Dear design office,

We make work-support equipment and sell it through specialist dealers to shipyards, fit-out firms and maintenance crews. Their people hold tools at or above shoulder height for hours. We want an unpowered shoulder-support exoskeleton, worn over work clothes, with hip units that also ease the back when the wearer stoops. We expect to sell 200 suits a year.

At its strongest setting each shoulder should get 13.6 N m of lift, and at its weakest no more than 2 N m. The arm angle with the most help must be movable by at least 50 degrees, for chest-height or overhead work. When an arm hangs at the side, the push should all but vanish. Arms go up and down several hundred times a shift.

The wearer must still move. Arms should reach 145 degrees up from hanging and 35 degrees back, 55 degrees across the chest and 90 degrees out to the side. The trunk should lean 15 degrees and twist 30 degrees each way. In a stoop of 45 to 60 degrees the two hips together should give at least 20 N m, yet walking must stay free. Both kinds of support must switch off while the suit is worn.

One suit has to fit most adults: 65 mm of adjustment in back length, 50 mm across the shoulders and 35 mm across the hips. It may weigh 8 kg at most. With the arms forward it may be no more than 700 mm wide, so that wearers can pass through hatches and scaffolding.

It will meet dust, swarf and sweat, indoors and outdoors in dry weather. Our dealers fit and repair suits at a bench with hand tools, and each arm should come off without any tool. The suit connects to no other equipment.

Kind regards,
Product manager

**Design reasoning**

**What 13.6 N m does to the frame**

The cuff slides from 165 to 255 mm from the shoulder hinge. The nearest setting gives the greatest force: 13.6 N m / 0.165 m = 82 N. With both arms level and straight ahead, the cuffs are 366 mm ahead of the spine. The frame then carries 2 × 82 N × 0.366 m = 60 N m. At the overhead angle, with the arms 30 degrees above level, the cuffs are also pushed forward. With the spine fully out, their lever about its foot is 0.56 m, which makes 92 N m.

**A lift that dies as the arm drops**

A torsion spring on the hinge is the simplest answer. If it fades out at 140 degrees and gives 13.6 N m with the arm level, it has 50 degrees of wind there and 140 with the arm hanging. It would push the resting arm with 38 N m, so it loses.

Instead, a spring in the arm bar pulls a line across the hinge to an eye in the shoulder housing. As the arm drops, the line swings in towards the hinge and loses its lever. A rounded protrusion then holds it within 1 mm of the centre. For this reason there is no through pin: two 8 mm shoulder screws carry the bar's cheeks from either side.

Moving the eye sets the strength, because draw and lever shrink together:

- Eye 45 mm from the hinge, arm 5 degrees above level: 30 mm of draw × 16.5 N/mm = 496 N, × 27.4 mm = 13.6 N m.
- Eye at 13 mm: 136 N × 11 mm = 1.5 N m.

An M8 lead screw moves the eye. Its lead angle is about 3 degrees, so it holds itself. The housing tilts 25 degrees either way on its hub, which moves the peak. The lock pin sits 17.5 mm from that axis and takes up to 17 N m / 0.0175 m = 1.0 kN.

**A spring that fits beside an arm**

The bar is 25 mm wide with a 22 mm bore. The main spring is 21.4 mm across, of 3.8 mm valve-spring wire. It is drawn 47.5 mm at most, which gives 780 N and about 840 MPa. The bore has no room for a spring of larger diameter.

The line is 2 mm braided HMPE that breaks at 4 kN, a factor of five. Steel rope would bend round the pulley at only eleven times its own diameter, which is tight for a line that moves with every lift. If the line parts, ½ × 16.5 × 47.5² N mm = 19 J is released. A rubber buffer and a screwed 7075 end cap are there to stop it. Over the buffer's 3 mm that averages 6 kN, so the cap's four M3 screws are to be worked out, then proved by cutting a line.

**Switching off a loaded spring**

A thumb cannot release 780 N. The slide under the bar therefore only presets a hardened pawl through a sprung plunger. The pawl drops at the next lift of the arm, when the main spring is almost slack. After that only a light spring works, keeping the line taut and carrying part of the bar's weight.

**One spine, not two posts**

Two posts fixed to the belt would carry the load directly, but they would lock lean and twist. A single 12.7 mm rod swivels in a foot, and the foot leans on a 15 mm pin. If no load reached the wearer's back, 92 N m would stress the rod to 92,000 / 201 mm³ = 458 MPa. It is quenched and tempered 42CrMo4, which yields at about twice that. Its keyway and index holes are at the sides, where fore-and-aft bending is nil. One arm working out to the side does stress them, which is still to be calculated. A back plate spreads part of the moment over the back. I allow for half of it there, 43 N m / 0.145 m = 300 N with the spine at its shortest, and the hips take the rest. The true share is to be tested.

The other members in the path:

- **Crossbar**, 32 × 6.35 mm in 7075: each arm, raised at the overhead angle, twists it with 37 N m, about 98 MPa in the full section. The peak at its latch windows is yet to be found.
- **Uprights**, 19 × 12.7 mm: with the arm raised in the same way and about 20 degrees out, 30 N m forward and 22 N m sideways add up to 59 + 28 = 87 MPa. They are 5052-H32, which bends well and yields near 190 MPa.
- **Kingpin**, 15 mm: 25 N m gives 76 MPa. On an M10 thread root it would be 470 MPa, so the shank is piloted in the bracket.

The bracket folds the arm aside through 90 degrees. The link swings freely in two spaced bushes.

**Hips that ignore walking**

A gas spring fixed between trunk and thigh would oppose every stride with 750 N × 20 mm = 15 N m a side. Here its upper end rides on a sliding shoe. A pendulum leaves its wall when the trunk bends past 10 degrees, and its tooth is home by 18. The shoe's next ledge meets it within about 20 degrees more of hip bend; from then on the spring is compressed. An index pin holds the pendulum off.

**Making two hundred**

At this volume no piece justifies a mould.

- Plates are laser-cut, and bent where needed. The 7075 side arms have 38 mm inner bend radii. That is six thicknesses, and handbooks give about eight for cold bending in T6, so they need a wider radius or must be bent before ageing.
- Housings, blocks and brackets are milled; pins, pulleys and hubs are turned.
- The arm bar has one section from end to end, with a bore and a T-slot. It is extruded, sawn and milled locally.
- Most pads are cut on steel-rule dies; the belt pad and the webbing are cut flat by laser.
- Mirrored pieces are used only where the shape or the hand of a thread needs them. Cheeks, housing halves and arm bars serve both sides.

**Bought parts and the only cables**

Composite bushes, shoulder screws, index plungers, gas springs, buckles and rings are bought. There is no wiring. The two tension lines come cut to length with spliced eyes, and a threaded terminal trims each by 3 mm either way.

**Building it and opening it again**

The lumbar plate comes first, with its pivot boss, side arms and hip units. Spine, crossbar, uprights and brackets follow, then the harness. Each arm is built as a unit and plugged into its link last, where a sprung button holds it. One rounder corner on the tongue keeps a left arm off the right side. Service needs hex keys, a 10 mm spanner, a face spanner and a pin punch. The boot peels back from the housing to show the level wheel.

**Check against the brief**

The changes asked for below are still missing from the model that follows, and all hold up its release: the catch for safety, the wider stops, fuller lift and rustproof steel for the brief.

- **Lift, 13.6 N m and at most 2 N m:** at the hinge, 13.6 and at worst 1.7 by calculation. The weakest setting is met. At the strongest, bar and main spring alone, 0.36 kg at 0.19 m, take 0.7 N m, so the arm gets about 13: a miss. It needs a longer spring, with thicker wire or more lever. Torque is to be recorded on every arm.
- **Peak movable by 50 degrees:** met, exactly 50.
- **Hanging arm at rest:** met by calculation, under 1 N m at all three angles. At the chest-height angle the line just crosses the hinge's centre. With the housing tilted 10 degrees lower, the strongest level would leave 780 N × 4.3 mm = 3.3 N m. The middle angle lies halfway between the others, which keeps 2.5 mm of metal between the lock holes. A suit that leans 3 degrees forward brings 1 N m of the push back, so this is to be checked on wearers.
- **Arm 145 up, 35 back:** met at the middle angle, 170 and 42, and at the chest-height angle, 145 and 67. The stops tilt with the housing, so the chest-height angle sets the upper one: a degree less would miss, so it must open slightly to cover tolerances. The overhead angle ends at 17 back, which is a miss. The housing's rear stop must open by 18 degrees, and its lowest screw, which the line would rub there, must move. At the strongest level the line would push an arm so far back forward with 49 mm × 16.5 N/mm × 6.3 mm = 5.1 N m; its other clearances are to be worked out.
- **Arm 55 across, 90 out:** met, 66 and at least 100.
- **Lean 15, twist 30:** met, 20 and 35.
- **Hips, 20 N m:** met, 2 × 750 N × 15.3 mm = 23 N m at 60 degrees, before the gas springs' rise. The suit's own weight takes perhaps half of the help in a stoop; to be tested.
- **Walking free:** to be tested on wearers.
- **Switching off while worn:** met, but the arm must be lifted once afterwards to where the support ends, 135 to 145 degrees up. At the overhead angle that would be 160 to 170, so the housing must first be tilted back to the middle. There is no parking catch or damper, so this must be done before the cuff is opened. If it is forgotten, the bar can fly up at the wearer's face. Each bar needs a catch that locks it hanging, and the cuff a buckle in place of its hook tape, which peels open at any time. The buckle must open only with the bar locked, and the bar unlock only with the buckle shut; how the catch follows the sliding cuff and the tilting housing, and how a wearer gets out whose arm cannot be lowered, is to be worked out.
- **Fit:** met, with 75 mm of back length, 60 across the shoulders and 40 across the hips.
- **Mass, 8 kg:** met on an estimate of 6.5 kg. Finished pieces may bring it nearer 7.1, so the first suit is to be weighed.
- **Width, 700 mm:** met, 628 over the boots at the widest setting.
- **Several hundred lifts a shift:** to be tested. At the strongest level the main spring is near its fatigue limit and counts as a wear part.
- **Dust and sweat:** to be tested; cloth boots and the lumbar cover are the only seals. Blackened steel rusts in sweat, so spine rod, pins and screws need a better coating.
- **Hand tools, tool-free arms:** met. Changing the lift over its full range takes about 26 turns, and under load it needs a hex key.

design.py (build123d, millimetres) builds the pieces and their assembly, and ends with product, the parts list, where each made piece names the folder of its shop programs. Its other words: bodies: what moves as one, the first standing still; joins: how the copies of a body hold; joints: a tree, each at 0 in the pose drawn; stops: copies that meet at the end of a range; loops: pins that close a linkage; couples: gears, screws, belts and cables; followers: pushed along until they touch; springs: their two ends; cables: drawn only; order: each copy with the way it comes from, and how far; show: about six seconds of the product at work; stands: false if it is held, hung or bolted down; mounted: what a wall, door or bench holds; slings: cloth or cord fast to two bodies; yearly: how many are made in a year; spec: the ratings, loads, sizes and flows of such a product; drives: what moves each axis; tools: tool points with their payload. Part 1 of 4:

FILE: design.py
"""Passive shoulder-support exoskeleton, with the hip units that it is worn with. The wearer faces +y."""

import math
from bisect import bisect
from contextlib import contextmanager
from functools import cache
from itertools import accumulate

from build123d import *


LEFT, RIGHT = SIDES = (-1, 1)
PLATE, THIN_PLATE, SHEET = 6.35, 4.76, 3.04  # stock plate: 1/4 in, 3/16 in, 0.12 in
WEB, STRAP_W, BELT_W, NECK_W = 1.5, 25, 50, 38  # webbing
PAD = 5
LEAD_IN = 0.3  # chamfer at the mouths of seats
CLEAR = {3: 3.4, 4: 4.5, 5: 5.5, 6: 6.6, 10: 10.5}  # ISO 273 clearance holes
SINK = {3: 6.72, 4: 8.96, 6: 13.44}  # ISO 10642 heads
BUSH_WALL = 1  # wall and flange of the composite bushes
PRESS = 0.02  # holes of pressed dowels are reamed this much under
DOWEL_SLOT, DOWEL_FLOAT = 3.03, 0.3  # the second dowel of a pair lies in a slot so wide, and is free by so much either way along it

WAIST = 495  # lower frame above the floor
LEAN = 4
SWING = {LEFT: 92, RIGHT: 54}  # arm's plane, from straight ahead
RAISE = {LEFT: 17.5, RIGHT: 31}  # bar above the horizontal
TILT = 25  # housing's lean at the middle support angle
THIGH_BACK = 20

# Slide blocks and their rocker latches
BLOCK_L, BLOCK_H, BLOCK_POINT, BLOCK_TIP = 76, 50, 9, 6
BLOCK_WING, BLOCK_T, BLOCK_BOSS = 10, 15, 24
CHANNEL_DEEP, CHANNEL_PLAY = 6.8, 0.4  # clears plate that is rolled 0.3 over
BLOCK_SCREWS = [(x, y) for x in (-20, 20) for y in (-20.5, 20.5)]
BLOCK_WINDOW = (28, 28, 7)  # lightens the plate between a block's screws
LATCH_W, LATCH_FOOT, LATCH_TOOTH, LATCH_LIFT = 9.5, 13, 5, 16
LATCH_PIVOT, LATCH_FLOOR = (-11, 12), 9
LATCH_SPRING_AT, LATCH_SPRING_SEAT, SMALL_SPRING_L = -20.5, 3, 10
WINDOW, WINDOW_AT, WIDTH_STEP = (5.4, 6.8), 2.2, 10  # latch windows in the sliding bars
BAR_GAP = 0.15  # sliding bars stand off their plates

# Lower frame and spine
LUMBAR_OUTLINE = [(98, -28), (98, 45), (38, 86)]
HIP_BLOCK_X, HIP_TRAVEL = 68, 20
SIDE_ARM_H, SIDE_ARM_RISE, SIDE_ARM_R = 20, 16, 38
SIDE_ARM_KNEE, SIDE_ARM_TURN, SIDE_ARM_END = 141, 80, 146
BOSS_D, BOSS_OUT, BOSS_FLANGE, BOSS_FLANGE_T, BOSS_SCREW_R = 20, 9.3, 40, 3, 14.5
LEAN_PIN_D, LEAN_PIN_L, LEAN_PIN_ROOT = 15, 20, 1
FOOT_W, FOOT_T, FOOT_H, FOOT_HUB, FOOT_SOCKET = 25, 17.8, 58, 12.5, 22
LEAN_RANGE, LEAN_STOP_Z, LEAN_STOP_D = 20, 38, 8
SPINE_D, SPINE_BORE, SPINE_Y = 12.7, 12.8, -BOSS_OUT - LEAN_PIN_L / 2
SPINE_FROM, SPINE_TO, SPINE_PIN_Z = 14.6, 236, 19.6
TWIST_RANGE, TWIST_PIN_L, TWIST_FLOOR, TWIST_BUSH = 35, 24, 14, (15.081, 9.525)  # the rod swivels in two bushes of 1/2 x 19/32 x 3/8 in
SPINE_STEP, SPINE_RANGE, KEYWAY_DEEP = 15, (-15, 60), 1.8
CLAMP_L, CLAMP_H, CLAMP_FLANGE, CLAMP_BOSS, CLAMP_T = 55.9, 48, 6, 26.5, 23
CLAMP_SCREWS = [(x, y) for x in (-20, 20) for y in (-10, 10)]
KEY_L, KEY_W, KEY_PLAY, KEY_HEAD, KEY_SCREWS = 24, 4, 0.05, (42, 8, 2.5), [(-17, 0), (17, 0)]

# Upper frame
CROSSBAR_Z, CROSSBAR_L, CROSSBAR_H, CROSSBAR_TAB, CROSSBAR_END = 141, 290, 32, 38, 6.5
BACK_SCREWS = [(x, y) for x in (-10, 10) for y in (-9, 9)]
SHOULDER_X, WIDTH_RANGE = 76, (-10, 20)
UPRIGHT_W, UPRIGHT_T, UPRIGHT_FOOT, UPRIGHT_R, UPRIGHT_TOP = 19, 12.7, 52, 43, 364
STOW_X, STOW_Y, STOW_RANGE = 104, 70, 90
STOW_LOCK_R, STOW_RIM, STOW_STOP_R, STOW_WASHER, STOW_HUB = 18, 24, 26.3, 0.91, 14
KINGPIN_D, KINGPIN_HEAD, KINGPIN_PILOT, KINGPIN_THREAD, KINGPIN_KEY = 15, (25, 3.5), 6, (10, 12), 6  # M10
RUN_OUT = 2.5  # plain length under the kingpin's shoulder
BRACKET_W, BRACKET_TAIL, BRACKET_KNEE = 24, 15, 38
BRACKET_TURN, BRACKET_L = 60, 85  # from its knee out to the swing axis, which lies over the shoulder joint
BRACKET_EAR, BRACKET_GAP, BRACKET_NOSE, BRACKET_POCKET = 9, 18.2, 18, (4, 53, 16, 6)
BUTTON_L, BUTTON_AT, BUTTON_TOP, BUTTON_SKIRT = 36, 9, 5, 4
SWING_RANGE = (-66, 105)
LINK_L, LINK_HUB, LINK_BOSS, LINK_NECK, LINK_H = 94, 10, 16, 16, 14
TAIL_L, TAIL_R = 24, 3  # the link's stop beside its hub
TONGUE_W, TONGUE_H, TONGUE_L, TONGUE_R, RELEASE_AT = 19, 11, 17.5, 2.6, 9
TONGUE_KEY = 5.5  # one rounder corner lets only the right arm in, the right way up

# Sprung lock pins of the stow and support-angle joints
LOCK_D, LOCK_HOLE, LOCK_COLLAR, LOCK_ROOM, LOCK_SPRING_L = 5, 5.1, 1.5, 16, 14.5
STOW_PULL, ANGLE_PULL, RELEASE_PUSH, LOCK_TAP, KNOB_H = 5.3, 3.5, 4.8, 7, 6
DISH_R, DISH_DEEP = 7.94, 1.5  # a fingertip's room round the release button

# Shoulder housing: x forward, y along the housing, origin on the elevation axis
HEAD_R, HEAD_RISE, HEAD_EDGE, HUB_CAP_H = 23, 74, 1.5, 3.8
HALF_T, STOP_PAD, HOUSING_NOSE, HOUSING_BACK = 10.9, 5, 10, 26
HUB_FLANGE, SOCKET_L, SOCKET_W, SOCKET_H = 5, 26, 24.5, 17
HUB_DRUM, HUB_TAP, HUB_GROOVE = 16, 12, 1.5
ANGLE_LOCK_R, ANGLE_LOCK_AT, ANGLE_STEP = 17.5, 35, 25  # at the lowest angle the line of a hanging arm crosses the hinge's centre
FOLD_RANGE = (35, 247)  # angle between housing and bar: the arm goes 170 degrees up and 42 back
HINGE_TAP = 9.05  # blind, so that no thread cuts the line
HOUSING_SCREWS = [(-20.5, -3.5), (0, 91), (11.5, 63)]
HOUSING_DOWELS, HOUSING_DOWEL_DEEP = [(-22.5, 24), (-22.5, 46)], 6.5
LEVEL_RANGE, LEVEL = (13, 45), 29  # line eye above the hinge
SCREW_X, SCREW_PITCH, JOURNAL = -13, 1.25, 6.3  # M8 lead screw
WHEEL_D, WHEEL_Y, WHEEL_H, WHEEL_WASHER = 18, 5, 7.4, 1.6
LEVEL_KEY, KEY_WAY = 3, 4.2  # a hex key reaches the lead screw through the housing's head, and turns it under load with 1.2 N m
NUT_FRONT, NUT_BACK, NUT_H, NUT_W, EYE_SLOT = 4.5, -19, 14, 13.8, -5
NUT_TONGUE, NUT_PLAY = (-7, 17.5), 0.04  # the guide's walls take the line's moment before the nut has tilted 0.3 degrees
LINE_D, LINE_SLOT, PROTRUSION_R, PROTRUSION_AT = 2, 3, 8, (-9.4, 3)
PROTRUSION_LEAD = 22  # its round runs on so far past the crest, so that the line's eye meets no edge at the lowest level
LEVEL_WINDOW = 4.4  # the line's eye pin is driven in and out through it

# Arm bar: x along it, y up, origin on the elevation axis
BAR_W, BAR_TOP, BAR_BOTTOM, BAR_BEVEL, BAR_BORE = 25, 12.5, -18, 3.5, 22
BAR_FROM, BAR_TO = 40, 331
CHEEK_GAP, CHEEK_END = 24, 71  # the bar is milled to this width under its cheeks
T_MOUTH, T_HEAD, T_ROOF, T_LIP = 10.2, 14.2, -14.4, -16.4
CAP_SCREWS = [(x, y) for x in (-9.5, 9.5) for y in (-10.5, 9.5)]
BUFFER_D, BUFFER_T = 20, 3
CHEEK_SCREWS = [(48, -10.3), (60, -10.3)]
CHEEK_DOWELS = [(45, -3.5), (65, -4.2)]  # they carry the cheeks, and one backs the spring seat
PULLEY_AT, PULLEY_D, PULLEY_W, NOTCH_Y = (54, 11), 24.5, 6, 2.5
PISTON_D, SEAT_X, SEAT_L, STEM_D, STEM_L = 21.7, 66.5, 12, 7.8, 47
SEAT_LAND, SEAT_RELIEF = 14, 0.8  # the seat's back is flat so far across, and falls away from the pulley's rim outside it
FLANGE_X, FLANGE_L, FLANGE_FLAT, CUP_D, CUP_DEEP, FLOOR = 131, 10, 7, 11.5, 45, 2
SPIGOT_D, LINE_HOLE, SLIDER_L, SLIDER_NOSE = 13.2, 5.4, 5, 17
TERMINAL_D, TERMINAL_L, TERMINAL_PIN, TERMINAL_SLIT, TERMINAL_SHANK, TERMINAL_IN = 12, 13, 8, (3.5, 10), 16, 11  # M8 shank
TRIM_KEY, TRIM_HOLE, TRIM_HOLES = 4, (3, 3.5), [(-7.5, 0), (7.5, 0)]  # for a hex key and a face spanner
MAIN_FREE, FREE_RUN = 160, 51.5  # the main spring has its free length with this much line between eye and pulley
PAWL_Y, PAWL_L, PAWL_W, PAWL_SWING, PAWL_PIN = -13.6, 13, 6, 13, 3
PAWL_TOP, PAWL_TRACK, PAWL_TAIL, PAWL_CHIN = 2.5, 4, 8, 17  # from its pin
PAWL_POCKET, PAWL_WINDOW, PAWL_CEILING = (-9.5, 18.8), (-5, 15.1), 1.4  # in the bar, from the pawl's pin
SWITCH_TRAVEL, SWITCH_STEPS = 9, [(20, 18, -20.4), (15, 15, -22.6), (10, 12, -24.8)]  # the thumb slide's length, width and underside, step by step
PLUNGER_D, PLUNGER_L, PLUNGER_ROUND, PLUNGER_CROWN, SWITCH_SPRING_L = 6.4, 5.5, 2.5, 1.6, 5.2  # the slide's plunger
CUFF_AT, CUFF_STEP, CUFF_RANGE, CARRIER_L = 195, 15, (-30, 60), 30
CARRIER_SEAT, CARRIER_FACE, CARRIER_FOOT, CARRIER_SCREWS = -24.6, 14, -30, [(-24.6, -7), (-24.6, 7)]
CRADLE_R, CRADLE_TURN, CUFF_W, BAND_W, SHELL_T = (28, 54), 35, 64, 26, 3  # an oval: tight at its sides, wide under the arm
BOOT_TOP, BOOT_WAIST, BOOT_NECK, BOOT_HEM = 45, 8, 0.23, (86, 103)
BOOT_ROWS = [(-41, -14, 62, 22), (-20, -23.5, 61, 22.3), (0, -27, 60, 22.4), (22, -26, 55, 22.2), (48, -23.5, 38, 22), (66, -22.5, 27, 22), (81, -21.3, 17, 16.5), (90, -21.1, 15.9, 15.9)]  # x, bottom, top, half width

# Hip unit: x forward, y up, origin on the hip axis
HIP_AT = (176, 125, -140)
HIP_OUTLINE, HIP_COVER_OUTLINE = ([(-25, -4), (-12, -20), (12, -24), (29, -4), (29, 34), (front, 76), (front, 152), (12, 163), (-6, 163), (-29, 138), (-29, 100)] for front in (23, 20))
HIP_SLOT, HIP_VENTS = [(7, 39), (13.5, 26), (16, 11)], [(4, y) for y in (51, 59, 67, 75)] + [(-2, y) for y in (55, 63)]
HIP_T, HIP_COVER_T, HIP_FLOOR, HIP_BOSS, HIP_RANGE = 22, 1.9, 3, 11.9, (-15, 110)
HIP_HEEL, HIP_PILOT = (20, 7), 4  # below this height the floor is so thick; the pivot screw's shoulder sits so deep in the boss
HIP_BAY = (-17.5, 32)  # lower rear corner of a bay that lightens the housing
HIP_ARM_SCREWS, HIP_BELT_SCREWS = [(9, 154), (-15, 143)], [(-18, 4), (-18, 26)]
GREASE_WAYS, GREASE_Z = (50, 82), 9.5  # heights of the two bright screws that plug them
CRANK_R, CRANK_LEAD, CRANK_Z, CRANK_T, CRANK_HUB, LEG_W = 20, 75, 16.7, 4.8, 7.2, 22
LEG_SCREWS = [(33, 0), (42, 0)]
STRUT_L, STRUT_STROKE, STRUT_X, STRUT_Z = 110, 28, 5, 12.5
STRUT_ROD, STRUT_D, STRUT_FORCE = 8, 18, 750  # with its rise over the stroke, about 17 N m a side in a stoop of 45 to 60 degrees
SHOE_X, SHOE_Y, SHOE_LEG = (-10.5, 18.3), (-10, 16), (-4.9, -34.5)  # sliding bracket about its pin
LEDGE_TOP, LEDGE_STEP, LEDGES, LEDGE_DEEP = -6.1, 6.1, 5, 3.2  # one meets the tooth at every 18 degrees or so of the hip, from 16 to 93
PENDULUM_AT, PENDULUM_Z, PENDULUM_T, PENDULUM_TAIL, PENDULUM_PIN = (-22, 120), 13.2, 7.94, 11, 5  # it hangs free under the cover even if its plate is rolled 8% over
PENDULUM_HUB, PENDULUM_BACK, PENDULUM_L, PENDULUM_SWING, NOTCH_OPEN = 4.5, -3, 42, 8.2, 12  # at this flexion the first notch faces the tooth
KNUCKLE_AT, KNUCKLE_Z, ABDUCTION = 62, 16, (-6, 30)
THIGH_T, THIGH_L, THIGH_SCREWS = 7.94, 126, [(100, 0), (116, 0)]

# Harness
YOKE_T, FLAP_W = 3, 40
BELT_Z, WAIST_STRAP_Z, CHEST_Z, CHEST_Y, BELT_FRONT = -125, 40, 165, 262, 256
BACK_Y, SHOULDER_STRAP_X, SHOULDER_STRAP_W, SHOULDER_TOP = 20, 82, 55, 338
HANGER_X, HANGER_Y, HANGER_END, HANGER_LOCKS, HANGER_TAILS = 62, 2.2, -222, (-72, -156), (42, 50)
ZIP_PULL_AT, ZIP_PULL_L, ZIP_PULL_LEAN = (11, -60), 38, 17
NECK_RING_Z, RING_WIRE, NECK_RING_GAP, BELT_RING_GAP, BELT_RING_AT = 299, 4, 18, 13, 17
COVER_Y, COVER_T, COVER_TOP, COVER_END, EYELET_Z, STUD_Z, STUD_GAP = -38, 2, 66, -32, 44, -14, 1.5
THIGH_INNER, THIGH_FRONT, THIGH_STRAP_Z = 6, 170, (-300, -390, -465)  # heights at the bar, at the buckle and between the legs
CHEST_PLATE_X, CHEST_PLATE_H, CHEST_LATCH_X = (-40, 80), 50, -10
BINDING_W, BINDING_T, COVER_RIVETS = 7, 1, [(66, 12), (56, -9)]
FRONT_STRAP_X, FRONT_STRAP_L, WASHER_T = 98, 268, 0.8
LADDER_AT, LADDER_GAP, RISER_END = -140, 14, -420  # down from the top of the front strap
WAIST_TAIL, BELT_TAIL, THIGH_TAIL, SIDE_TAIL = 70, 60, 55, 95  # free ends that are left to pull or let out
SLEEVE_Z, SLEEVE_OFF = 285, 1.3  # webbing loops that tie the vest to the uprights
CUFF_TOP, CUFF_STRAP_R, CUFF_SLOT = 42, 34, (-6.5, -2.5)
HOOK_TAPE_L, HOOK_TAPE_TURN = 40, 50
CUFF_TAB = (18, 105, 4)  # the pointed end that is left to pull: length, curl and radius
GLIDE_L, GLIDE_BAR = 22, 3
BUCKLES = {STRAP_W: (31, 8, 49, 31, 3.5, 3.2), BELT_W: (57, 10, 78, 51, 4.6, 5)}  # side-release buckles: width, height, length, socket, slot, bar


def sin(angle):
    return math.sin(math.radians(angle))


def cos(angle):
    return math.cos(math.radians(angle))


def tan(angle):
    return math.tan(math.radians(angle))


def polar(radius, angle, about=(0, 0)):
    return (about[0] + radius * cos(angle), about[1] + radius * sin(angle))


def rotated(spot, angle, about=(0, 0)):
    """A spot in a frame that stands at about and is turned by the angle."""
    return (*polar(spot[1], angle + 90, polar(spot[0], angle, about)), *spot[2:])


def both_sides(half):
    """A symmetric outline from its right half."""
    return [*half, *((-x, y, *r) for x, y, *r in reversed(half))]


def settings(span, step):
    return range(span[0], span[1] + 1, step)


# Sizes that follow from the others
BLOCK_MOUTH = {h: BLOCK_L / 2 - BLOCK_POINT * (h + CHANNEL_PLAY - BLOCK_TIP) / (BLOCK_H - BLOCK_TIP) for h in (SIDE_ARM_H, CROSSBAR_H)}
LEAN_STOP_X = (FOOT_W / 2 + LEAN_STOP_D / 2 + 0.05 + LEAN_STOP_Z * sin(LEAN_RANGE)) / cos(LEAN_RANGE)
BOSS_SCREWS = [polar(BOSS_SCREW_R, 45 + 90 * k) for k in range(4)]
CLAMP_AXIS = -SPINE_Y - PLATE - BAR_GAP
BRACKET_H = BRACKET_EAR + BRACKET_GAP
FOLD = {s: 90 + TILT - RAISE[s] for s in SIDES}
EAR_ANGLE, KNEE = -BRACKET_TURN, (0, BRACKET_KNEE)
SWING_AT = rotated((0, BRACKET_L), EAR_ANGLE, KNEE)
BRACKET_SCREWS = [(0, -9.5), (0, 31), rotated((0, BRACKET_L - BRACKET_NOSE - 8), EAR_ANGLE, KNEE)]
PITCH_R = PULLEY_AT[1]  # the line leaves the pulley on the bore's axis


def line_slope(level, fold):
    eye = polar(level, fold)
    return math.degrees(math.atan2(PULLEY_AT[1] - eye[1], PULLEY_AT[0] - eye[0]) - math.asin(PITCH_R / math.dist(eye, PULLEY_AT)))


def line_run(level, fold):
    """The line's length from its eye to the bottom of the pulley."""
    return math.sqrt(math.dist(polar(level, fold), PULLEY_AT) ** 2 - PITCH_R ** 2) - PITCH_R * math.radians(line_slope(level, fold))


# The main spring has no preload, so the support fades to nothing at 135 to 145 degrees of elevation. Above that the light spring keeps the line taut.
# The line draws the slider 47.5 towards the hinge at most, and lets it go 19 past the spring's free length.
MAIN_SPRING_L = MAIN_FREE - math.ceil(line_run(LEVEL, FOLD[LEFT]) - FREE_RUN)  # the right arm's spring has the same length
SLIDER_X = FLANGE_X + FLANGE_L + MAIN_SPRING_L
LIGHT_SPRING_L = FLANGE_X + CUP_DEEP - SEAT_X - SEAT_L
PAWL_AT = (FLANGE_X - (PAWL_L + 0.02 + (FLANGE_FLAT + PAWL_Y) * sin(PAWL_SWING)) / cos(PAWL_SWING), PAWL_Y)
LEG_ANGLE = -90 - THIGH_BACK
CRANK_PIN = polar(CRANK_R, LEG_ANGLE + CRANK_LEAD)


def shoe_height(flexion):
    x, y = polar(CRANK_R, LEG_ANGLE + CRANK_LEAD + flexion)
    return y + math.sqrt(STRUT_L ** 2 - (x - STRUT_X) ** 2)


SHOE_AT = (STRUT_X, shoe_height(0))
SHOE_TRAVEL = [shoe_height(end) - shoe_height(0) for end in HIP_RANGE]

LOW, HIGH = (Align.CENTER, Align.CENTER, Align.MIN), (Align.CENTER, Align.CENTER, Align.MAX)
FROM_BEHIND, FROM_SIDE, ALONG_X, FLIP = Rot(90, 0, 0), Plane.YZ.location, Rot(0, 90, 0), Rot(180, 0, 0)


# ---------------------------------------------------------------- features

def bore(spots, d, depth, mouth=0, far_mouth=0):
    """Holes that run down from each spot, with a 90 degree countersink of that diameter at either end."""
    with Locations(*spots):
        Cylinder(d / 2, depth, align=HIGH, mode=Mode.SUBTRACT)
        if mouth:
            Cone(d / 2, mouth / 2, (mouth - d) / 2, align=HIGH, mode=Mode.SUBTRACT)
        if far_mouth:
            with Locations((0, 0, -depth)):
                Cone(far_mouth / 2, d / 2, (far_mouth - d) / 2, align=LOW, mode=Mode.SUBTRACT)


def seat(spots, d, depth, through=True):
    """Reamed holes with their lead-in."""
    bore(spots, d, depth, d + 2 * LEAD_IN, (d + 2 * LEAD_IN) * through)


def dowel_slot_ends(dowels):
    """The slot of a pair's second dowel points at the first, so that it sets the angle and leaves their distance free."""
    return [towards(dowels[1], dowels[0], way * DOWEL_FLOAT) for way in SIDES]


def at_z(spots, z, facing=Location()):
    return [Pos(x, y, z) * facing for x, y in spots]


def outline(corners, radius=0, mode=Mode.ADD):
    """A polygon in the open sketch; a corner's third number is its own radius."""
    turn = sum(a[0] * b[1] - b[0] * a[1] for a, b in zip(corners, [*corners[1:], corners[0]]))
    corners = corners if turn > 0 else corners[::-1]
    face = Face(Wire.make_polygon([c[:2] for c in corners]))
    for c in corners:
        if r := c[2] if len(c) > 2 else radius:
            face = face.fillet_2d(r, [min(face.vertices(), key=lambda v: math.dist((v.X, v.Y), c[:2]))])
    add(face, mode=mode)


def panel(corners, radius=0):
    with BuildSketch() as flat:
        outline(corners, radius)
    return flat.sketch


def turned(profile):
    """A piece turned about z from its (radius, z) profile."""
    with BuildPart() as piece:
        with BuildSketch(Plane.XZ):
            outline(profile)
        revolve(axis=Axis.Z)
    return piece.part


def socket_depths(key):
    """Of the hexagon, and of the drilled hole that takes the broach's chips."""
    return round(1.3 * key, 1), 2 * key


def socketed(blank, top, key):
    """A turned piece with a broached hexagon socket in its top."""
    deep, drilled = socket_depths(key)
    with BuildPart() as piece:
        add(blank)
        bore([(0, 0, top)], key + 0.1, drilled)
        with BuildSketch(Plane.XY.offset(top)):
            RegularPolygon(key / 2, 6, major_radius=False)
        extrude(amount=-deep, mode=Mode.SUBTRACT)
    return piece.part


def coil(outer, wire, length):
    with BuildPart() as spring:
        Cylinder(outer / 2, length, align=LOW)
        Cylinder(outer / 2 - wire, length, align=LOW, mode=Mode.SUBTRACT)
    return spring.part


def keyed_section(play=0):
    """The tongue of a link, or with play its socket: x forward, y up."""
    w, h = TONGUE_W / 2 + play, TONGUE_H / 2 + play
    outline([(-w, -h), (w, -h), (w, h, TONGUE_KEY), (-w, h)], TONGUE_R)


def other_hand(piece):
    return mirror(piece, Plane.XY)


# ---------------------------------------------------------------- bent plate, cloth and webbing
# A route is the line of a sheet's middle in the XY plane: (start, heading, [(straight, turn, radius), ...]).
# The flat pattern has x along the route and y across it, which becomes z.

def walk(route):
    """The stretches of a route: (from, to, start point, heading, turn, radius)."""
    point, heading, steps = route
    run, out = 0, []
    for straight, turn, radius in steps:
        out.append((run, run + straight, point, heading, 0, 0))
        point, run = polar(straight, heading, point), run + straight
        if turn:
            arc, side = radius * math.radians(abs(turn)), math.copysign(90, turn)
            out.append((run, run + arc, point, heading, turn, radius))
            point = polar(radius, heading + turn - side, polar(radius, heading + side, point))
            heading, run = heading + turn, run + arc
    return out


def length(route):
    return walk(route)[-1][1]


def run_to(route, point):
    """How far along the route a point on one of its straights lies."""
    spots = [(s0 + t, polar(t, h, p)) for s0, s1, p, h, turn, _ in walk(route) if not turn for t in [min(max((point[0] - p[0]) * cos(h) + (point[1] - p[1]) * sin(h), 0), s1 - s0)]]
    return min(spots, key=lambda spot: math.dist(spot[1], point))[0]


def station(route, run, across=0):
    """The flat's axes at that place of the route; z points to the right of the heading."""
    s0, s1, point, heading, turn, radius = next(w for w in walk(route) if run <= w[1] + 1e-6)
    if turn:
        side, part = math.copysign(90, turn), turn * (run - s0) / (s1 - s0)
        point, heading = polar(radius, heading + part - side, polar(radius, heading + side, point)), heading + part
    else:
        point = polar(run - s0, heading, point)
    return Plane((*point, across), x_dir=(cos(heading), sin(heading), 0), z_dir=(sin(heading), -cos(heading), 0))


def backwards(route):
    last = walk(route)[-1]
    steps = route[2][::-1]
    return (polar(last[1] - last[0], last[3], last[2]), last[3] + 180, [(a[0], -b[1], b[2]) for a, b in zip(steps, [*steps[1:], (0, 0, 0)])])


def through(corners, radius):
    """The route through these corners; a corner's third number is its own radius."""
    headings = [math.degrees(math.atan2(b[1] - a[1], b[0] - a[0])) for a, b in zip(corners, corners[1:])]
    turns = [(b - a + 180) % 360 - 180 for a, b in zip(headings, headings[1:])] + [0]
    radii = [c[2] if len(c) > 2 else radius for c in corners[1:]]
    cuts = [0] + [r * math.tan(math.radians(abs(t) / 2)) for r, t in zip(radii, turns)]
    return (corners[0][:2], headings[0], [(math.dist(a[:2], b[:2]) - cuts[k] - cuts[k + 1], turns[k], radii[k]) for k, (a, b) in enumerate(zip(corners, corners[1:]))])


def looped(route, radius, way, tail=14, slope=20, ease=6):
    """The route with its end taken round a bar, to the left (1) or right (-1), and laid back on itself. A short tail is sewn down; a long one is free, and sets the length."""
    jog = (radius * (1 + cos(slope)) - ease * (1 - cos(slope)) - WEB - 0.1) / sin(slope)
    return (*route[:2], [*route[2][:-1], (route[2][-1][0], way * (180 + slope), radius), (jog, -way * slope, ease), (tail, 0, 0)])


def beside(corners, gap):
    """The corners of a line that runs to the right of these by gap."""
    ways = [Vector(b[1] - a[1], a[0] - b[0]).normalized() for a, b in zip(corners, corners[1:])]
    shifts = [(a + b) / (1 + a.dot(b)) for a, b in zip([ways[0], *ways], [*ways, ways[-1]])]
    return [(c[0] + gap * n.X, c[1] + gap * n.Y) for c, n in zip(corners, shifts)]


def ribbon(route, width, *middle):
    """The flat of a strap; middle: (run, height, width) where it climbs or swells."""
    first, last = (middle[0][1], middle[-1][1]) if middle else (0, 0)
    line = [(0, first, width), *middle, (length(route), last, width)]
    return panel([(x, y - w / 2) for x, y, w in line] + [(x, y + w / 2) for x, y, w in reversed(line)])


def slanted(start, end):
    """The flat of a strap that crosses its route at a slant; the tips of its corners are clipped."""
    angle = math.degrees(math.atan2(end[1] - start[1], end[0] - start[0]))
    reach = STRAP_W / 2 * abs(sin(angle)) - 1
    with BuildSketch() as flat:
        with Locations(((start[0] + end[0]) / 2, (start[1] + end[1]) / 2)):
            Rectangle(math.dist(start, end), STRAP_W, rotation=angle)
            Rectangle(abs(end[0] - start[0]) + 2 * reach, 1000, mode=Mode.INTERSECT)
    return flat.sketch


def folded(flat, route, thick):
    """The flat pattern bent along the route."""
    solids, whole = [], flat.face()
    corners = sorted({round(v.X, 6) for v in whole.vertices()})
    for s0, s1, _, _, turn, _ in walk(route):
        cuts = [s0, *(x for x in corners if turn and s0 + 0.05 < x < s1 - 0.05), s1]
        for a, b in zip(cuts, cuts[1:]):
            strip = whole & Face.make_rect(b - a, 2000, Plane(((a + b) / 2, 0, 0))) if b - a > 1e-6 else None
            for face in [f for f in strip.faces() if f.area > 0.01] if strip else []:
                start = station(route, a)
                if not turn:
                    solids.append(Solid.extrude(start.location * Pos(-a, 0, -thick / 2) * face, start.z_dir * thick))
                    continue
                runs = [a + (b - a) * k / 6 for k in range(7)]
                spans = [(face & Edge.make_line((x, -1000), (x, 1000))).bounding_box() for x in (min(max(x, a + 1e-6), b - 1e-6) for x in runs)]
                ribs = [Wire.make_polygon([station(route, x).from_local_coords((0, y, z)) for y, z in ((box.min.Y, -thick / 2), (box.max.Y, -thick / 2), (box.max.Y, thick / 2), (box.min.Y, thick / 2))]) for x, box in zip(runs, spans)]
                if all(abs(box.min.Y - spans[0].min.Y) + abs(box.max.Y - spans[0].max.Y) < 1e-5 for box in spans):
                    axis = Axis(start.origin - start.z_dir * (s1 - s0) / math.radians(turn), (0, 0, math.copysign(1, turn)))
                    solids.append(Solid.revolve(Face(ribs[0]), abs(turn) * (b - a) / (s1 - s0), axis))
                else:
                    solids.append(Solid.make_loft(ribs))
    return solids[0].fuse(*solids[1:], glue=True, tol=1e-4) if solids[1:] else solids[0]


def bent(flat, route, thick):
    solid = folded(flat, route, thick)
    with BuildPart() as piece:
        add(solid)
    return piece.part


def cut_flat(flat, thick):
    with BuildPart() as piece:
        extrude(flat, amount=thick)
    return piece.part


# ---------------------------------------------------------------- lofted cloth

def section(x, y0, y1, half, wall, power=5.5):
    """Half a full oval across x, standing on z = 0 and drawn in towards the boot's neck."""
    fine = []
    for k in range(401):
        y = (y0 + y1) / 2 + (y1 - y0) / 2 * math.copysign(abs(cos(0.45 * k)) ** (2 / power), cos(0.45 * k))
        drawn_in = 1 - BOOT_NECK * sin(90 * min(max((y - BOOT_WAIST) / (BOOT_TOP + 8 - BOOT_WAIST), 0), 1)) ** 2
        fine.append(Vector(x, y, ((half + wall) * drawn_in - wall) * sin(0.45 * k) ** (2 / power) if 0 < k < 400 else 0))
    run = [0, *accumulate((b - a).length for a, b in zip(fine, fine[1:]))]
    spots = [(bisect(run, s := run[-1] * k / 16) - 1, s) for k in range(1, 16)]
    points = [fine[0], *(fine[i] + (fine[i + 1] - fine[i]) * ((s - run[i]) / (run[i + 1] - run[i])) for i, s in spots), fine[-1]]
    return Edge.make_spline(points, [Vector(0, 0, way * run[-1] / 16) for way in (1, -1)], parameters=list(range(17)), scale=False)


def even(rows, count=26):
    """Rows at even steps, on curves that pass through the given ones and never overshoot them."""
    steps = [math.hypot(b[0] - a[0], max(abs(v - u) for u, v in zip(a[1:], b[1:]))) for a, b in zip(rows, rows[1:])]
    rates = [[(v - u) / h for u, v in zip(a, b)] for a, b, h in zip(rows, rows[1:], steps)]
    slopes = [rates[0], *([2 * p * q / (p + q) if p * q > 0 else 0 for p, q in zip(a, b)] for a, b in zip(rates, rates[1:])), rates[-1]]
    out = []
    for i in range(count):
        s, k = i * sum(steps) / (count - 1), 0
        while k < len(steps) - 1 and s > steps[k]:
            s, k = s - steps[k], k + 1
        t, h = s / steps[k], steps[k]
        out.append([(1 + 2 * t) * (1 - t) ** 2 * a + t * (1 - t) ** 2 * h * p + t * t * (3 - 2 * t) * b + t * t * (t - 1) * h * q for a, b, p, q in zip(rows[k], rows[k + 1], slopes[k], slopes[k + 1])])
    return out


def pillow(rows, wall=0, below=0, past=0, edge=9):
    """A half body along x through the rows, rounded off at its start; with wall, the room inside it. It reaches below z = 0 and past its open end."""
    rate = lambda k, i: (rows[min(k + 1, len(rows) - 1)][i] - rows[max(k - 1, 0)][i]) / (rows[min(k + 1, len(rows) - 1)][0] - rows[max(k - 1, 0)][0])
    rows = [(r[0], *(r[i] + way * wall * math.hypot(1, rate(k, i) * (k < len(rows) - 1)) for i, way in ((1, 1), (2, -1), (3, -1)))) for k, r in enumerate(rows)]
    nose, r = [], edge - wall
    for angle in (15, 35, 55, 75):
        part, inset = (wall + r * (1 - cos(angle))) / (rows[1][0] - rows[0][0]), r * (1 - sin(angle))
        nose.append([a + (b - a) * part + way * inset for a, b, way in zip(*rows[:2], (0, 1, -1, -1))])
    rows = even(nose + rows[1:])
    rows[-1][0] += past
    ribs = []
    for x, y0, y1, half in rows:
        foot = [(x, y0, 0), (x, y0, -below), (x, y1, -below), (x, y1, 0)] if below else [(x, y0, 0), (x, y1, 0)]
        ribs.append(Wire([section(x, y0, y1, half, wall), *(Edge.make_line(a, b) for a, b in zip(foot, foot[1:]))]))
    return Solid.make_loft(ribs)


# ---------------------------------------------------------------- slides and latches

def slide_block(bar_height):
    """Seen from behind; the channel for the bar is on z = 0."""
    with BuildPart() as block:
        with BuildSketch():
            outline(both_sides([(BLOCK_L / 2 - BLOCK_POINT, -BLOCK_H / 2), (BLOCK_L / 2, -BLOCK_TIP / 2), (BLOCK_L / 2, BLOCK_TIP / 2), (BLOCK_L / 2 - BLOCK_POINT, BLOCK_H / 2)]), 3)
        extrude(amount=BLOCK_WING)
        Box(BLOCK_BOSS, BLOCK_H, BLOCK_T, align=LOW)
        Box(BLOCK_L, bar_height + CHANNEL_PLAY, CHANNEL_DEEP, align=LOW, mode=Mode.SUBTRACT)
        half = LATCH_W / 2 + 0.15
        with BuildSketch(Plane.XY.offset(LATCH_FLOOR)):  # the latch's bed
            outline(both_sides([(half, -BLOCK_H, 0), (half, 6.5)]), 1.7)
        extrude(amount=BLOCK_T, mode=Mode.SUBTRACT)
        with BuildSketch():  # the window for its tooth
            outline(both_sides([(half, -3), (half, 6.5)]), 1.7)
        extrude(amount=BLOCK_T, mode=Mode.SUBTRACT)
        bore([(0, LATCH_SPRING_AT, LATCH_FLOOR)], 5, LATCH_FLOOR - LATCH_SPRING_SEAT)
        bore([Pos(BLOCK_BOSS / 2, *LATCH_PIVOT) * ALONG_X], 3 - PRESS, BLOCK_BOSS)
        bore(at_z(BLOCK_SCREWS, BLOCK_WING), 4, BLOCK_WING)
    return block.part


def make_hip_block():
    return slide_block(SIDE_ARM_H)


def make_shoulder_block():
    return slide_block(CROSSBAR_H)


def make_latch():
    """About its pivot: the tooth at +x, the thumb foot at -x."""
    floor = LATCH_FLOOR - LATCH_PIVOT[1]
    with BuildPart() as latch:
        with BuildSketch():
            outline([(15, 3.5, 1), (-6, 3.5, 6), (-14, 5.5, 2), (-17, 5.5), (-17, 1), (-6, 1, 2), (-1.4, floor + 0.25, 2.4), (15, floor + 0.02, 0.5)])
        extrude(amount=LATCH_W / 2, both=True)
        with BuildSketch():
            outline([(-15.5, 5.5, 0), (-21, 5.5), (-21, 1), (-15.5, 1, 0)], 1)
        extrude(amount=LATCH_FOOT / 2, both=True)
        with BuildSketch():
            outline([(10.5, -2, 0), (10.5, -8.3), (14.5, -8.3), (14.5, -2, 0)], 0.6)
        extrude(amount=LATCH_TOOTH / 2, both=True)
        bore([(0, 0, LATCH_W / 2)], 3.1, LATCH_W)
    return latch.part


SPRINGS = {  # outer diameter, wire, active coils, free length, fitted length
    "small": (4.5, 0.45, 7, 15, SMALL_SPRING_L),
    "latch": (4.5, 0.55, 7.5, 14.5, SMALL_SPRING_L),
    "switch": (4.5, 0.55, 3.5, 7.6, SWITCH_SPRING_L),
    "lock": (7, 0.6, 7, 21, LOCK_SPRING_L),
    "light": (11, 1.2, 30, 135, LIGHT_SPRING_L),  # music wire, shot-peened and set: it carries bar and cuff when the support is off
    "main": (21.4, 3.8, 23, MAIN_FREE, MAIN_SPRING_L),  # CrSi valve-spring wire, ground, shot-peened, set and greased: 780 N and 840 MPa at the highest level
}


def spring(kind):
    outer, wire, _, _, fitted = SPRINGS[kind]
    return coil(outer, wire, fitted)


def make_small_spring():
    return spring("small")


def make_latch_spring():
    return spring("latch")


def make_switch_spring():
    return spring("switch")


def make_lock_spring():
    return spring("lock")


def make_light_spring():
    return spring("light")


def make_main_spring():
    return spring("main")


# ---------------------------------------------------------------- lower frame and spine

def lumbar_plate_flat():
    with BuildSketch() as flat:
        outline(both_sides(LUMBAR_OUTLINE), 8)
        for s in SIDES:  # lightening windows
            outline([(s * 42, 33), (s * 86, 33), (s * 42, 67)], 5, Mode.SUBTRACT)
            with Locations((s * HIP_BLOCK_X, 0)):
                RectangleRounded(*BLOCK_WINDOW, mode=Mode.SUBTRACT)
        with Locations((0, 48)):
            RectangleRounded(30, 52, 8, mode=Mode.SUBTRACT)
    return flat.sketch


def make_lumbar_plate():
    with BuildPart() as plate:
        extrude(lumbar_plate_flat(), amount=PLATE)
        seat([(0, 0, PLATE)], BOSS_D, PLATE)
        bore(at_z(BOSS_SCREWS, PLATE), 4, PLATE)
        bore([(s * LEAN_STOP_X, LEAN_STOP_Z, PLATE) for s in SIDES], LEAN_STOP_D - PRESS, PLATE)
        bore([Pos(s * HIP_BLOCK_X + x, y) * FLIP for s in SIDES for x, y in BLOCK_SCREWS], CLEAR[4], PLATE, SINK[4])
    return plate.part


BOSS_SHOULDER, BOSS_END = PLATE + BOSS_OUT, PLATE + BOSS_OUT + LEAN_PIN_L
BOSS_PROFILE = [(0, -BOSS_FLANGE_T), (BOSS_FLANGE / 2, -BOSS_FLANGE_T), (BOSS_FLANGE / 2, 0), (BOSS_D / 2 - 0.015, 0), (BOSS_D / 2 - 0.015, BOSS_SHOULDER - LEAD_IN), (BOSS_D / 2 - LEAD_IN, BOSS_SHOULDER),
                (LEAN_PIN_D / 2 - 0.015, BOSS_SHOULDER, LEAN_PIN_ROOT), (LEAN_PIN_D / 2 - 0.015, BOSS_END - 0.5), (LEAN_PIN_D / 2 - 0.5, BOSS_END), (0, BOSS_END)]


def make_pivot_boss():
    """The pin that the spine leans on, with the flange that leads its moment into the lumbar plate."""
    blank = turned(BOSS_PROFILE)
    with BuildPart() as boss:
        add(blank)
        bore([(0, 0, BOSS_END)], 6, HUB_TAP)  # M6
        bore(at_z(BOSS_SCREWS, -BOSS_FLANGE_T, FLIP), CLEAR[4], BOSS_FLANGE_T, SINK[4])
    return boss.part


SIDE_ARM_Y, SIDE_ARM_X = -BAR_GAP - PLATE / 2, HIP_AT[0] - PLATE / 2
SIDE_ARM_START = BOSS_D / 2 + 0.05
SIDE_ARM_ROUTE = through([(SIDE_ARM_START, SIDE_ARM_Y), (SIDE_ARM_KNEE, SIDE_ARM_Y), (SIDE_ARM_X, SIDE_ARM_TURN), (SIDE_ARM_X, SIDE_ARM_END)], SIDE_ARM_R + PLATE / 2)


def side_arm_flat():
    _, _, (climb, level, *_), _, (pad, end, *_) = walk(SIDE_ARM_ROUTE)
    lug, h = HIP_BLOCK_X - BLOCK_MOUTH[SIDE_ARM_H] - HIP_TRAVEL - SIDE_ARM_START - 0.05, SIDE_ARM_H / 2
    with BuildSketch() as flat:
        outline([(0, -h - 3, 1), (lug, -h - 3), (lug, -h), (climb + 1, -h), (level - 1, SIDE_ARM_RISE - h), (pad + 4, SIDE_ARM_RISE - h, 2), (pad + 16, -18, 5), (end, -18, 5),
                 (end, SIDE_ARM_RISE + h, 5), (level - 1, SIDE_ARM_RISE + h), (climb + 1, h), (lug, h), (lug, h + 3), (0, h + 3, 1)])
        with Locations([(HIP_BLOCK_X - SIDE_ARM_START - k, WINDOW_AT) for k in settings((0, HIP_TRAVEL), WIDTH_STEP)]):
            Rectangle(*WINDOW, mode=Mode.SUBTRACT)
    return flat.sketch


@cache
def make_right_side_arm():
    blank = folded(side_arm_flat(), SIDE_ARM_ROUTE, PLATE)
    with BuildPart() as arm:
        add(blank)
        bore([Pos(HIP_AT[0], HIP_AT[1] + y, HIP_AT[2] + z) * ALONG_X for y, z in HIP_ARM_SCREWS], 5, PLATE)
    return arm.part


def make_left_side_arm():
    return other_hand(make_right_side_arm())


TWIST_CEILING = SPINE_PIN_Z + 2.2
TWIST_HALF = TWIST_PIN_L / 2 * sin(TWIST_RANGE) + 1.6 * cos(TWIST_RANGE) + 0.08


def make_spine_foot():
    """The rod swivels in its socket and stands on a nylon washer; the rod's cross pin lies in the window, which keeps it in and ends the twist."""
    down = Rot(-90, 0, 0)
    with BuildPart() as foot:
        with BuildSketch():
            outline(both_sides([(FOOT_W / 2, -FOOT_HUB, FOOT_HUB - 1), (FOOT_W / 2, FOOT_H - 10, 6), (FOOT_W / 2 - 2, FOOT_H, 1)]))
            outline(both_sides([(TWIST_HALF, TWIST_FLOOR), (TWIST_HALF, TWIST_CEILING)]), 2.45, Mode.SUBTRACT)
        extrude(amount=FOOT_SOCKET / 2, both=True)
        with Locations([(0, 0, s * (FOOT_T + FOOT_SOCKET) / 2) for s in SIDES]):  # the hub is thinner by the bushes' flanges
            Box(2 * FOOT_W, 2 * FOOT_HUB, FOOT_SOCKET, mode=Mode.SUBTRACT)
        seat([(0, 0, FOOT_T / 2)], LEAN_PIN_D + 2 * BUSH_WALL, FOOT_T)
        seat([Pos(0, FOOT_H) * down], TWIST_BUSH[0], FOOT_H - SPINE_PIN_Z, through=False)
        bore([Pos(0, SPINE_PIN_Z) * down], 12.2, SPINE_PIN_Z - SPINE_FROM + WHEEL_WASHER)
    return foot.part


KEYWAY_ENDS = [CROSSBAR_Z + end + way * (KEY_L - KEY_W) / 2 for end, way in zip(SPINE_RANGE, SIDES)]


def make_spine_rod():
    """Quenched and tempered bar. Keyway and holes lie at its sides, where the arms' moment leaves it unstressed."""
    with BuildPart() as rod:
        with Locations((0, 0, SPINE_FROM)):
            Cylinder(SPINE_D / 2, SPINE_TO - SPINE_FROM, align=LOW)
        with BuildSketch(Plane.YZ.offset(KEYWAY_DEEP - SPINE_D / 2)):  # keyway
            with Locations((0, sum(KEYWAY_ENDS) / 2)):
                SlotCenterToCenter(KEYWAY_ENDS[1] - KEYWAY_ENDS[0], KEY_W, rotation=90)
        extrude(amount=-3, mode=Mode.SUBTRACT)
        bore([Pos(SPINE_D / 2, 0, CROSSBAR_Z + k) * ALONG_X for k in settings(SPINE_RANGE, SPINE_STEP)], 4.1, 3)
        bore([Pos(0, -SPINE_D / 2, SPINE_PIN_Z) * FROM_BEHIND], 4, SPINE_D)
    return rod.part


KEY_SEAT = Pos(-CLAMP_BOSS / 2, 0, CLAMP_AXIS) * Rot(0, -90, 0) * Rot(0, 0, 90)
KEY_REACH = (CLAMP_BOSS - SPINE_D) / 2 + KEYWAY_DEEP - 0.15

def make_spine_clamp():
    with BuildPart() as clamp:
        with BuildSketch():
            outline(both_sides([(CLAMP_L / 2 - 6, -CLAMP_H / 2), (CLAMP_L / 2, -CLAMP_H / 2 + 8), (CLAMP_L / 2, CLAMP_H / 2 - 8), (CLAMP_L / 2 - 6, CLAMP_H / 2)]), 3)
        extrude(amount=CLAMP_FLANGE)
        Box(CLAMP_BOSS, CLAMP_H, CLAMP_T, align=LOW)
        bore([Pos(0, CLAMP_H / 2, CLAMP_AXIS) * Rot(-90, 0, 0)], SPINE_BORE, CLAMP_H, SPINE_BORE + 1)
        bore([Pos(CLAMP_BOSS / 2, 0, CLAMP_AXIS) * ALONG_X], 8, CLAMP_BOSS / 2)
        with BuildSketch(Plane(KEY_SEAT)):
            SlotOverall(KEY_L, KEY_W)
        extrude(amount=-KEY_REACH, mode=Mode.SUBTRACT)
        bore([KEY_SEAT * spot for spot in at_z(KEY_SCREWS, 0)], 3, KEY_REACH)
        bore(at_z(CLAMP_SCREWS, CLAMP_FLANGE), CLEAR[4], CLAMP_FLANGE)
    return clamp.part


def make_spine_key():
    """It keeps the index holes in line with their pin, and ends the spine's travel."""
    with BuildPart() as key:
        with BuildSketch():
            SlotOverall(*KEY_HEAD[:2])
        extrude(amount=KEY_HEAD[2])
        with BuildSketch():
            SlotOverall(KEY_L - KEY_PLAY, KEY_W - KEY_PLAY)
        extrude(amount=-KEY_REACH)
        bore(at_z(KEY_SCREWS, KEY_HEAD[2]), CLEAR[3], KEY_HEAD[2])
    return key.part


# ---------------------------------------------------------------- upper frame

def crossbar_flat():
    tab = SHOULDER_X + WIDTH_RANGE[1] + BLOCK_MOUTH[CROSSBAR_H] + 0.05
    with BuildSketch() as flat:
        outline(both_sides([(tab, -CROSSBAR_H / 2), (tab, -CROSSBAR_TAB / 2), (CROSSBAR_L / 2, -CROSSBAR_TAB / 2, 4), (CROSSBAR_L / 2, CROSSBAR_TAB / 2, 4), (tab, CROSSBAR_TAB / 2), (tab, CROSSBAR_H / 2)]))
        with Locations([(s * (SHOULDER_X + k), WINDOW_AT) for s in SIDES for k in settings(WIDTH_RANGE, WIDTH_STEP)]):
            Rectangle(*WINDOW, mode=Mode.SUBTRACT)
        with Locations([(s * (CROSSBAR_L / 2 - CROSSBAR_END - 3), 0) for s in SIDES]):  # slots for the side straps
            RectangleRounded(6, STRAP_W + 3, 1.5, mode=Mode.SUBTRACT)
    return flat.sketch


def make_crossbar():
    with BuildPart() as bar:
        extrude(crossbar_flat(), amount=PLATE)
        bore(at_z(CLAMP_SCREWS + BACK_SCREWS, PLATE), 4, PLATE)
    return bar.part


UPRIGHT_FROM, UPRIGHT_WAIST = CROSSBAR_Z - BLOCK_H / 2, BLOCK_H + 26
UPRIGHT_ROUTE = through([(UPRIGHT_T / 2, UPRIGHT_FROM), (UPRIGHT_T / 2, UPRIGHT_TOP - UPRIGHT_T / 2), (STOW_Y + STOW_RIM + 8, UPRIGHT_TOP - UPRIGHT_T / 2)], UPRIGHT_R + UPRIGHT_T / 2)
UPRIGHT_NECK = (run_to(UPRIGHT_ROUTE, (STOW_Y, UPRIGHT_TOP)) - STOW_HUB, STOW_X - 1)
SPLAY_R = math.dist(UPRIGHT_NECK, (UPRIGHT_WAIST, SHOULDER_X)) ** 2 / (2 * (UPRIGHT_NECK[1] - SHOULDER_X))


def upright_flat():
    """It splays outward as it rises, and ends in the quadrant that carries the stow joint."""
    axis, w = (run_to(UPRIGHT_ROUTE, (STOW_Y, UPRIGHT_TOP)), STOW_X), UPRIGHT_W / 2
    waist, (neck, top) = UPRIGHT_WAIST, UPRIGHT_NECK
    slack = math.degrees(2.05 / STOW_STOP_R)
    first, last = -slack, STOW_RANGE + slack  # faces that stop the bracket's pin
    lug = STOW_RIM + 4
    with BuildSketch() as flat:
        with BuildLine():
            Polyline((waist, SHOULDER_X - w), (BLOCK_H, SHOULDER_X - UPRIGHT_FOOT / 2), (0, SHOULDER_X - UPRIGHT_FOOT / 2), (0, SHOULDER_X + UPRIGHT_FOOT / 2), (BLOCK_H, SHOULDER_X + UPRIGHT_FOOT / 2), (waist, SHOULDER_X + w))
            TangentArc((waist, SHOULDER_X + w), (neck, top + w), tangent=(1, 0))
            Polyline((neck, top + w), polar(lug - 1, last + 10, axis), polar(lug, last, axis), polar(STOW_RIM, last, axis))
            RadiusArc(polar(STOW_RIM, last, axis), polar(STOW_RIM, first, axis), STOW_RIM)
            Polyline(polar(STOW_RIM, first, axis), polar(lug, first, axis), polar(lug, first - 16, axis), (axis[0] + 8, STOW_X - STOW_HUB), (axis[0] - 5, STOW_X - STOW_HUB), (neck, top - w))
            TangentArc((waist, SHOULDER_X - w), (neck, top - w), tangent=(1, 0))
        make_face()
        with Locations((BLOCK_H / 2 - 2, SHOULDER_X)):
            RectangleRounded(*BLOCK_WINDOW, mode=Mode.SUBTRACT)
    return flat.sketch


@cache
def make_right_upright():
    """Seen from the side: x forward, y up, z outward."""
    blank, up = folded(upright_flat(), UPRIGHT_ROUTE, UPRIGHT_T), Rot(-90, 0, 0)
    locks = [polar(STOW_LOCK_R, a, (STOW_Y, STOW_X)) for a in (0, STOW_RANGE)]
    with BuildPart() as upright:
        add(blank)
        bore([Pos(UPRIGHT_T, CROSSBAR_Z + y, SHOULDER_X + x) * ALONG_X for x, y in BLOCK_SCREWS], CLEAR[4], UPRIGHT_T, SINK[4])
        seat([Pos(STOW_Y, UPRIGHT_TOP, STOW_X) * up], KINGPIN_D + 2 * BUSH_WALL, UPRIGHT_T)
        bore([Pos(y, UPRIGHT_TOP, x) * up for y, x in locks], LOCK_HOLE + 0.1, UPRIGHT_T, 6)
    return upright.part


def make_left_upright():
    return other_hand(make_right_upright())


def stow_washer_flat():
    with BuildSketch() as flat:
        Circle(13)
        Circle(KINGPIN_D / 2 + 0.2, mode=Mode.SUBTRACT)
    return flat.sketch


def make_stow_washer():
    """It is picked, from strip of 0.5 to 1.3, to leave 0.1 of end play on the upright's rolled plate."""
    return cut_flat(stow_washer_flat(), STOW_WASHER)


KINGPIN_L = KINGPIN_PILOT + STOW_WASHER + UPRIGHT_T + BUSH_WALL + 0.1


def kingpin_profile():
    """Its shoulder seats on z = 0."""
    r, (head, high), (thread, long) = KINGPIN_D / 2 - 0.015, KINGPIN_HEAD, KINGPIN_THREAD
    return [(0, -long), (thread / 2 - 1, -long), (thread / 2, 1 - long), (thread / 2, 0), (r - LEAD_IN, 0), (r, LEAD_IN), (r, KINGPIN_L, LEAN_PIN_ROOT),
            (head / 2, KINGPIN_L), (head / 2, KINGPIN_L + high - 1), (head / 2 - 1, KINGPIN_L + high), (0, KINGPIN_L + high)]


def make_kingpin():
    """The stow pivot. Its shank is piloted in the bracket and takes the arm's moment; the thread only holds it on its seat."""
    return socketed(turned(kingpin_profile()), KINGPIN_L + KINGPIN_HEAD[1], KINGPIN_KEY)


NOSE_ANGLE = 90 - SWING_RANGE[1] + BRACKET_TURN  # the link's neck lies against one flank of the bracket's nose at the outer end of the swing
NOSE_HALF = (BRACKET_NOSE * sin(NOSE_ANGLE) - LINK_NECK / 2 - 0.05) / cos(NOSE_ANGLE)
TAIL_ANGLE = 360 - 2 * NOSE_ANGLE - SWING_RANGE[1] + SWING_RANGE[0]  # and its tail against the other at the inner end


def bracket_flat():
    """From the stow axis along y to the knee, and from there outward."""
    w, bend = BRACKET_W / 2, BRACKET_W / 2 * math.tan(math.radians(BRACKET_TURN / 2))
    ear = [rotated((x, BRACKET_L + w, w - 1), EAR_ANGLE, KNEE) for x in (w, -w)]
    return panel([(-w, -BRACKET_TAIL, 3), (w, -BRACKET_TAIL, 3), (w, BRACKET_KNEE - bend, 6), *ear, (-w, BRACKET_KNEE + bend, 12)])


@cache
def make_right_shoulder_bracket():
    tip, (start, end, wide, floor) = BRACKET_L - BRACKET_NOSE, BRACKET_POCKET
    flank = tip - (BRACKET_W / 2 - NOSE_HALF) * cos(NOSE_ANGLE) / sin(NOSE_ANGLE)
    ear = Plane(Pos(*KNEE, BRACKET_EAR) * Rot(0, 0, EAR_ANGLE))
    with BuildPart() as bracket:
        extrude(bracket_flat(), amount=BRACKET_H)
        with BuildSketch(ear):  # the fork's gap
            outline(both_sides([(NOSE_HALF, tip), (BRACKET_W / 2, flank), (BRACKET_W, flank), (BRACKET_W, 2 * BRACKET_L)]))
        extrude(amount=BRACKET_GAP, mode=Mode.SUBTRACT)
        with BuildSketch(ear.offset(floor - BRACKET_EAR)):  # a pocket that lightens it
            with Locations((0, (start + end) / 2)):
                SlotOverall(end - start, wide, rotation=90)
        extrude(amount=BRACKET_H, mode=Mode.SUBTRACT)
        bore([(*SWING_AT, BRACKET_EAR)], 8, 25 - THIN_PLATE - BRACKET_GAP)
        bore([(*SWING_AT, BRACKET_EAR)], 6, BRACKET_EAR)
        bore([FLIP], KINGPIN_D, KINGPIN_PILOT)
        bore([FLIP], CLEAR[KINGPIN_THREAD[0]], KINGPIN_PILOT + RUN_OUT)
        bore([FLIP], KINGPIN_THREAD[0], KINGPIN_PILOT + KINGPIN_THREAD[1] + 4.7)
        bore([(0, STOW_LOCK_R, BRACKET_H)], 7.6, LOCK_ROOM)
        bore([(0, STOW_LOCK_R, BRACKET_H)], LOCK_HOLE, BRACKET_H)
        bore([Pos(0, STOW_STOP_R) * FLIP], 4 - PRESS, 6.5)
        bore(at_z(BRACKET_SCREWS, BRACKET_H), 4, 10)
    return bracket.part


def make_left_shoulder_bracket():
    return other_hand(make_right_shoulder_bracket())


@cache
def make_right_bracket_plate():
    with BuildPart() as plate:
        extrude(bracket_flat(), amount=THIN_PLATE)
        seat([(*SWING_AT, THIN_PLATE)], 8, THIN_PLATE)
        bore([(0, STOW_LOCK_R, THIN_PLATE)], LOCK_HOLE, THIN_PLATE)
        bore(at_z(BRACKET_SCREWS, THIN_PLATE), CLEAR[4], THIN_PLATE, SINK[4])
    return plate.part


def make_left_bracket_plate():
    return other_hand(make_right_bracket_plate())


def lock_pin_profile(tip, pull, stem):
    """The collar's underside is z = 0; the step under the stem ends the pull, and the stem is tapped M3."""
    r, step = LOCK_D / 2, LOCK_ROOM - pull
    return [(0, -tip), (r - 0.5, -tip), (r, 0.5 - tip), (r, 0), (3.65, 0), (3.65, LOCK_COLLAR), (2.8, LOCK_COLLAR), (2.8, step), (r, step), (r, stem - 0.2), (r - 0.2, stem), (1.5, stem), (1.5, stem - LOCK_TAP), (0, stem - LOCK_TAP)]


STOW_PIN_PROFILE = lock_pin_profile(BRACKET_H - LOCK_ROOM + STOW_PULL - 0.3, STOW_PULL, LOCK_ROOM + THIN_PLATE + 0.2)
ANGLE_PIN_PROFILE = lock_pin_profile(HALF_T - LOCK_ROOM / 2 + ANGLE_PULL + 1.1, ANGLE_PULL, LOCK_ROOM / 2 + HALF_T + 0.2)
ANGLE_KNOB_PROFILE = [(CLEAR[3] / 2, 0), (4.5, 0), (4.5, 2), (6.5, 3.5), (6.5, KNOB_H - 0.8), (5.7, KNOB_H), (SINK[3] / 2, KNOB_H), (CLEAR[3] / 2, KNOB_H - (SINK[3] - CLEAR[3]) / 2)]


def make_stow_pin():
    return turned(STOW_PIN_PROFILE)


def make_angle_pin():
    return turned(ANGLE_PIN_PROFILE)


def make_angle_knob():
    return turned(ANGLE_KNOB_PROFILE)


def make_stow_button():
    """A saddle over the bracket's top plate, lifted by its skirts."""
    with BuildPart() as button:
        with BuildSketch(Plane.XY.offset(-BUTTON_SKIRT)):
            RectangleRounded(BRACKET_W + 5, BUTTON_L, 2)
        extrude(amount=BUTTON_SKIRT + BUTTON_TOP)
        chamfer(button.edges().group_by(Axis.Z)[-1], 1)
        Box(BRACKET_W + 0.6, BUTTON_L, BUTTON_SKIRT, align=HIGH, mode=Mode.SUBTRACT)
        bore([(0, STOW_LOCK_R - BUTTON_AT, BUTTON_TOP)], CLEAR[3], BUTTON_TOP, SINK[3])
    return button.part


SOCKET_MOUTH = LINK_L - HALF_T - 0.1 - HUB_FLANGE - SOCKET_L


@cache
def make_right_horizontal_link():
    """From the swing axis along x; its tongue plugs into the arm unit."""
    neck, wide = LINK_NECK / 2, TONGUE_W / 2 + 1.5
    with BuildPart() as link:
        with BuildSketch():
            half = [(0, neck), (SOCKET_MOUTH - 10, neck, 8), (SOCKET_MOUTH - 2, wide), (SOCKET_MOUTH, wide)]
            outline([(x, -y, *r) for x, y, *r in half] + half[::-1])
            outline([rotated(corner, TAIL_ANGLE) for corner in ((0, -neck), (TAIL_L, -neck, TAIL_R), (TAIL_L, neck, TAIL_R), (0, neck))])
            Circle(LINK_HUB)
            fillet([v for v in vertices() if math.hypot(v.X, v.Y) < LINK_HUB + 1], 3.3)
        extrude(amount=LINK_H / 2, both=True)
        Cylinder(LINK_HUB - 1, LINK_BOSS)
        with BuildSketch(Plane.YZ.offset(SOCKET_MOUTH)):
            keyed_section()
        extrude(amount=TONGUE_L)
        chamfer(link.edges().group_by(Axis.X)[-1], 0.8)
        seat([(0, 0, LINK_BOSS / 2)], 10, LINK_BOSS)
        front = Pos(SOCKET_MOUTH + RELEASE_AT, TONGUE_W / 2) * Rot(-90, 0, 0)  # room for the release button
        bore([front], 4.1, TONGUE_W)
        bore([front], 5, TONGUE_W - 1.5)
        bore([front], 6, 9.2)
    return link.part


def make_left_horizontal_link():
    return other_hand(make_right_horizontal_link())
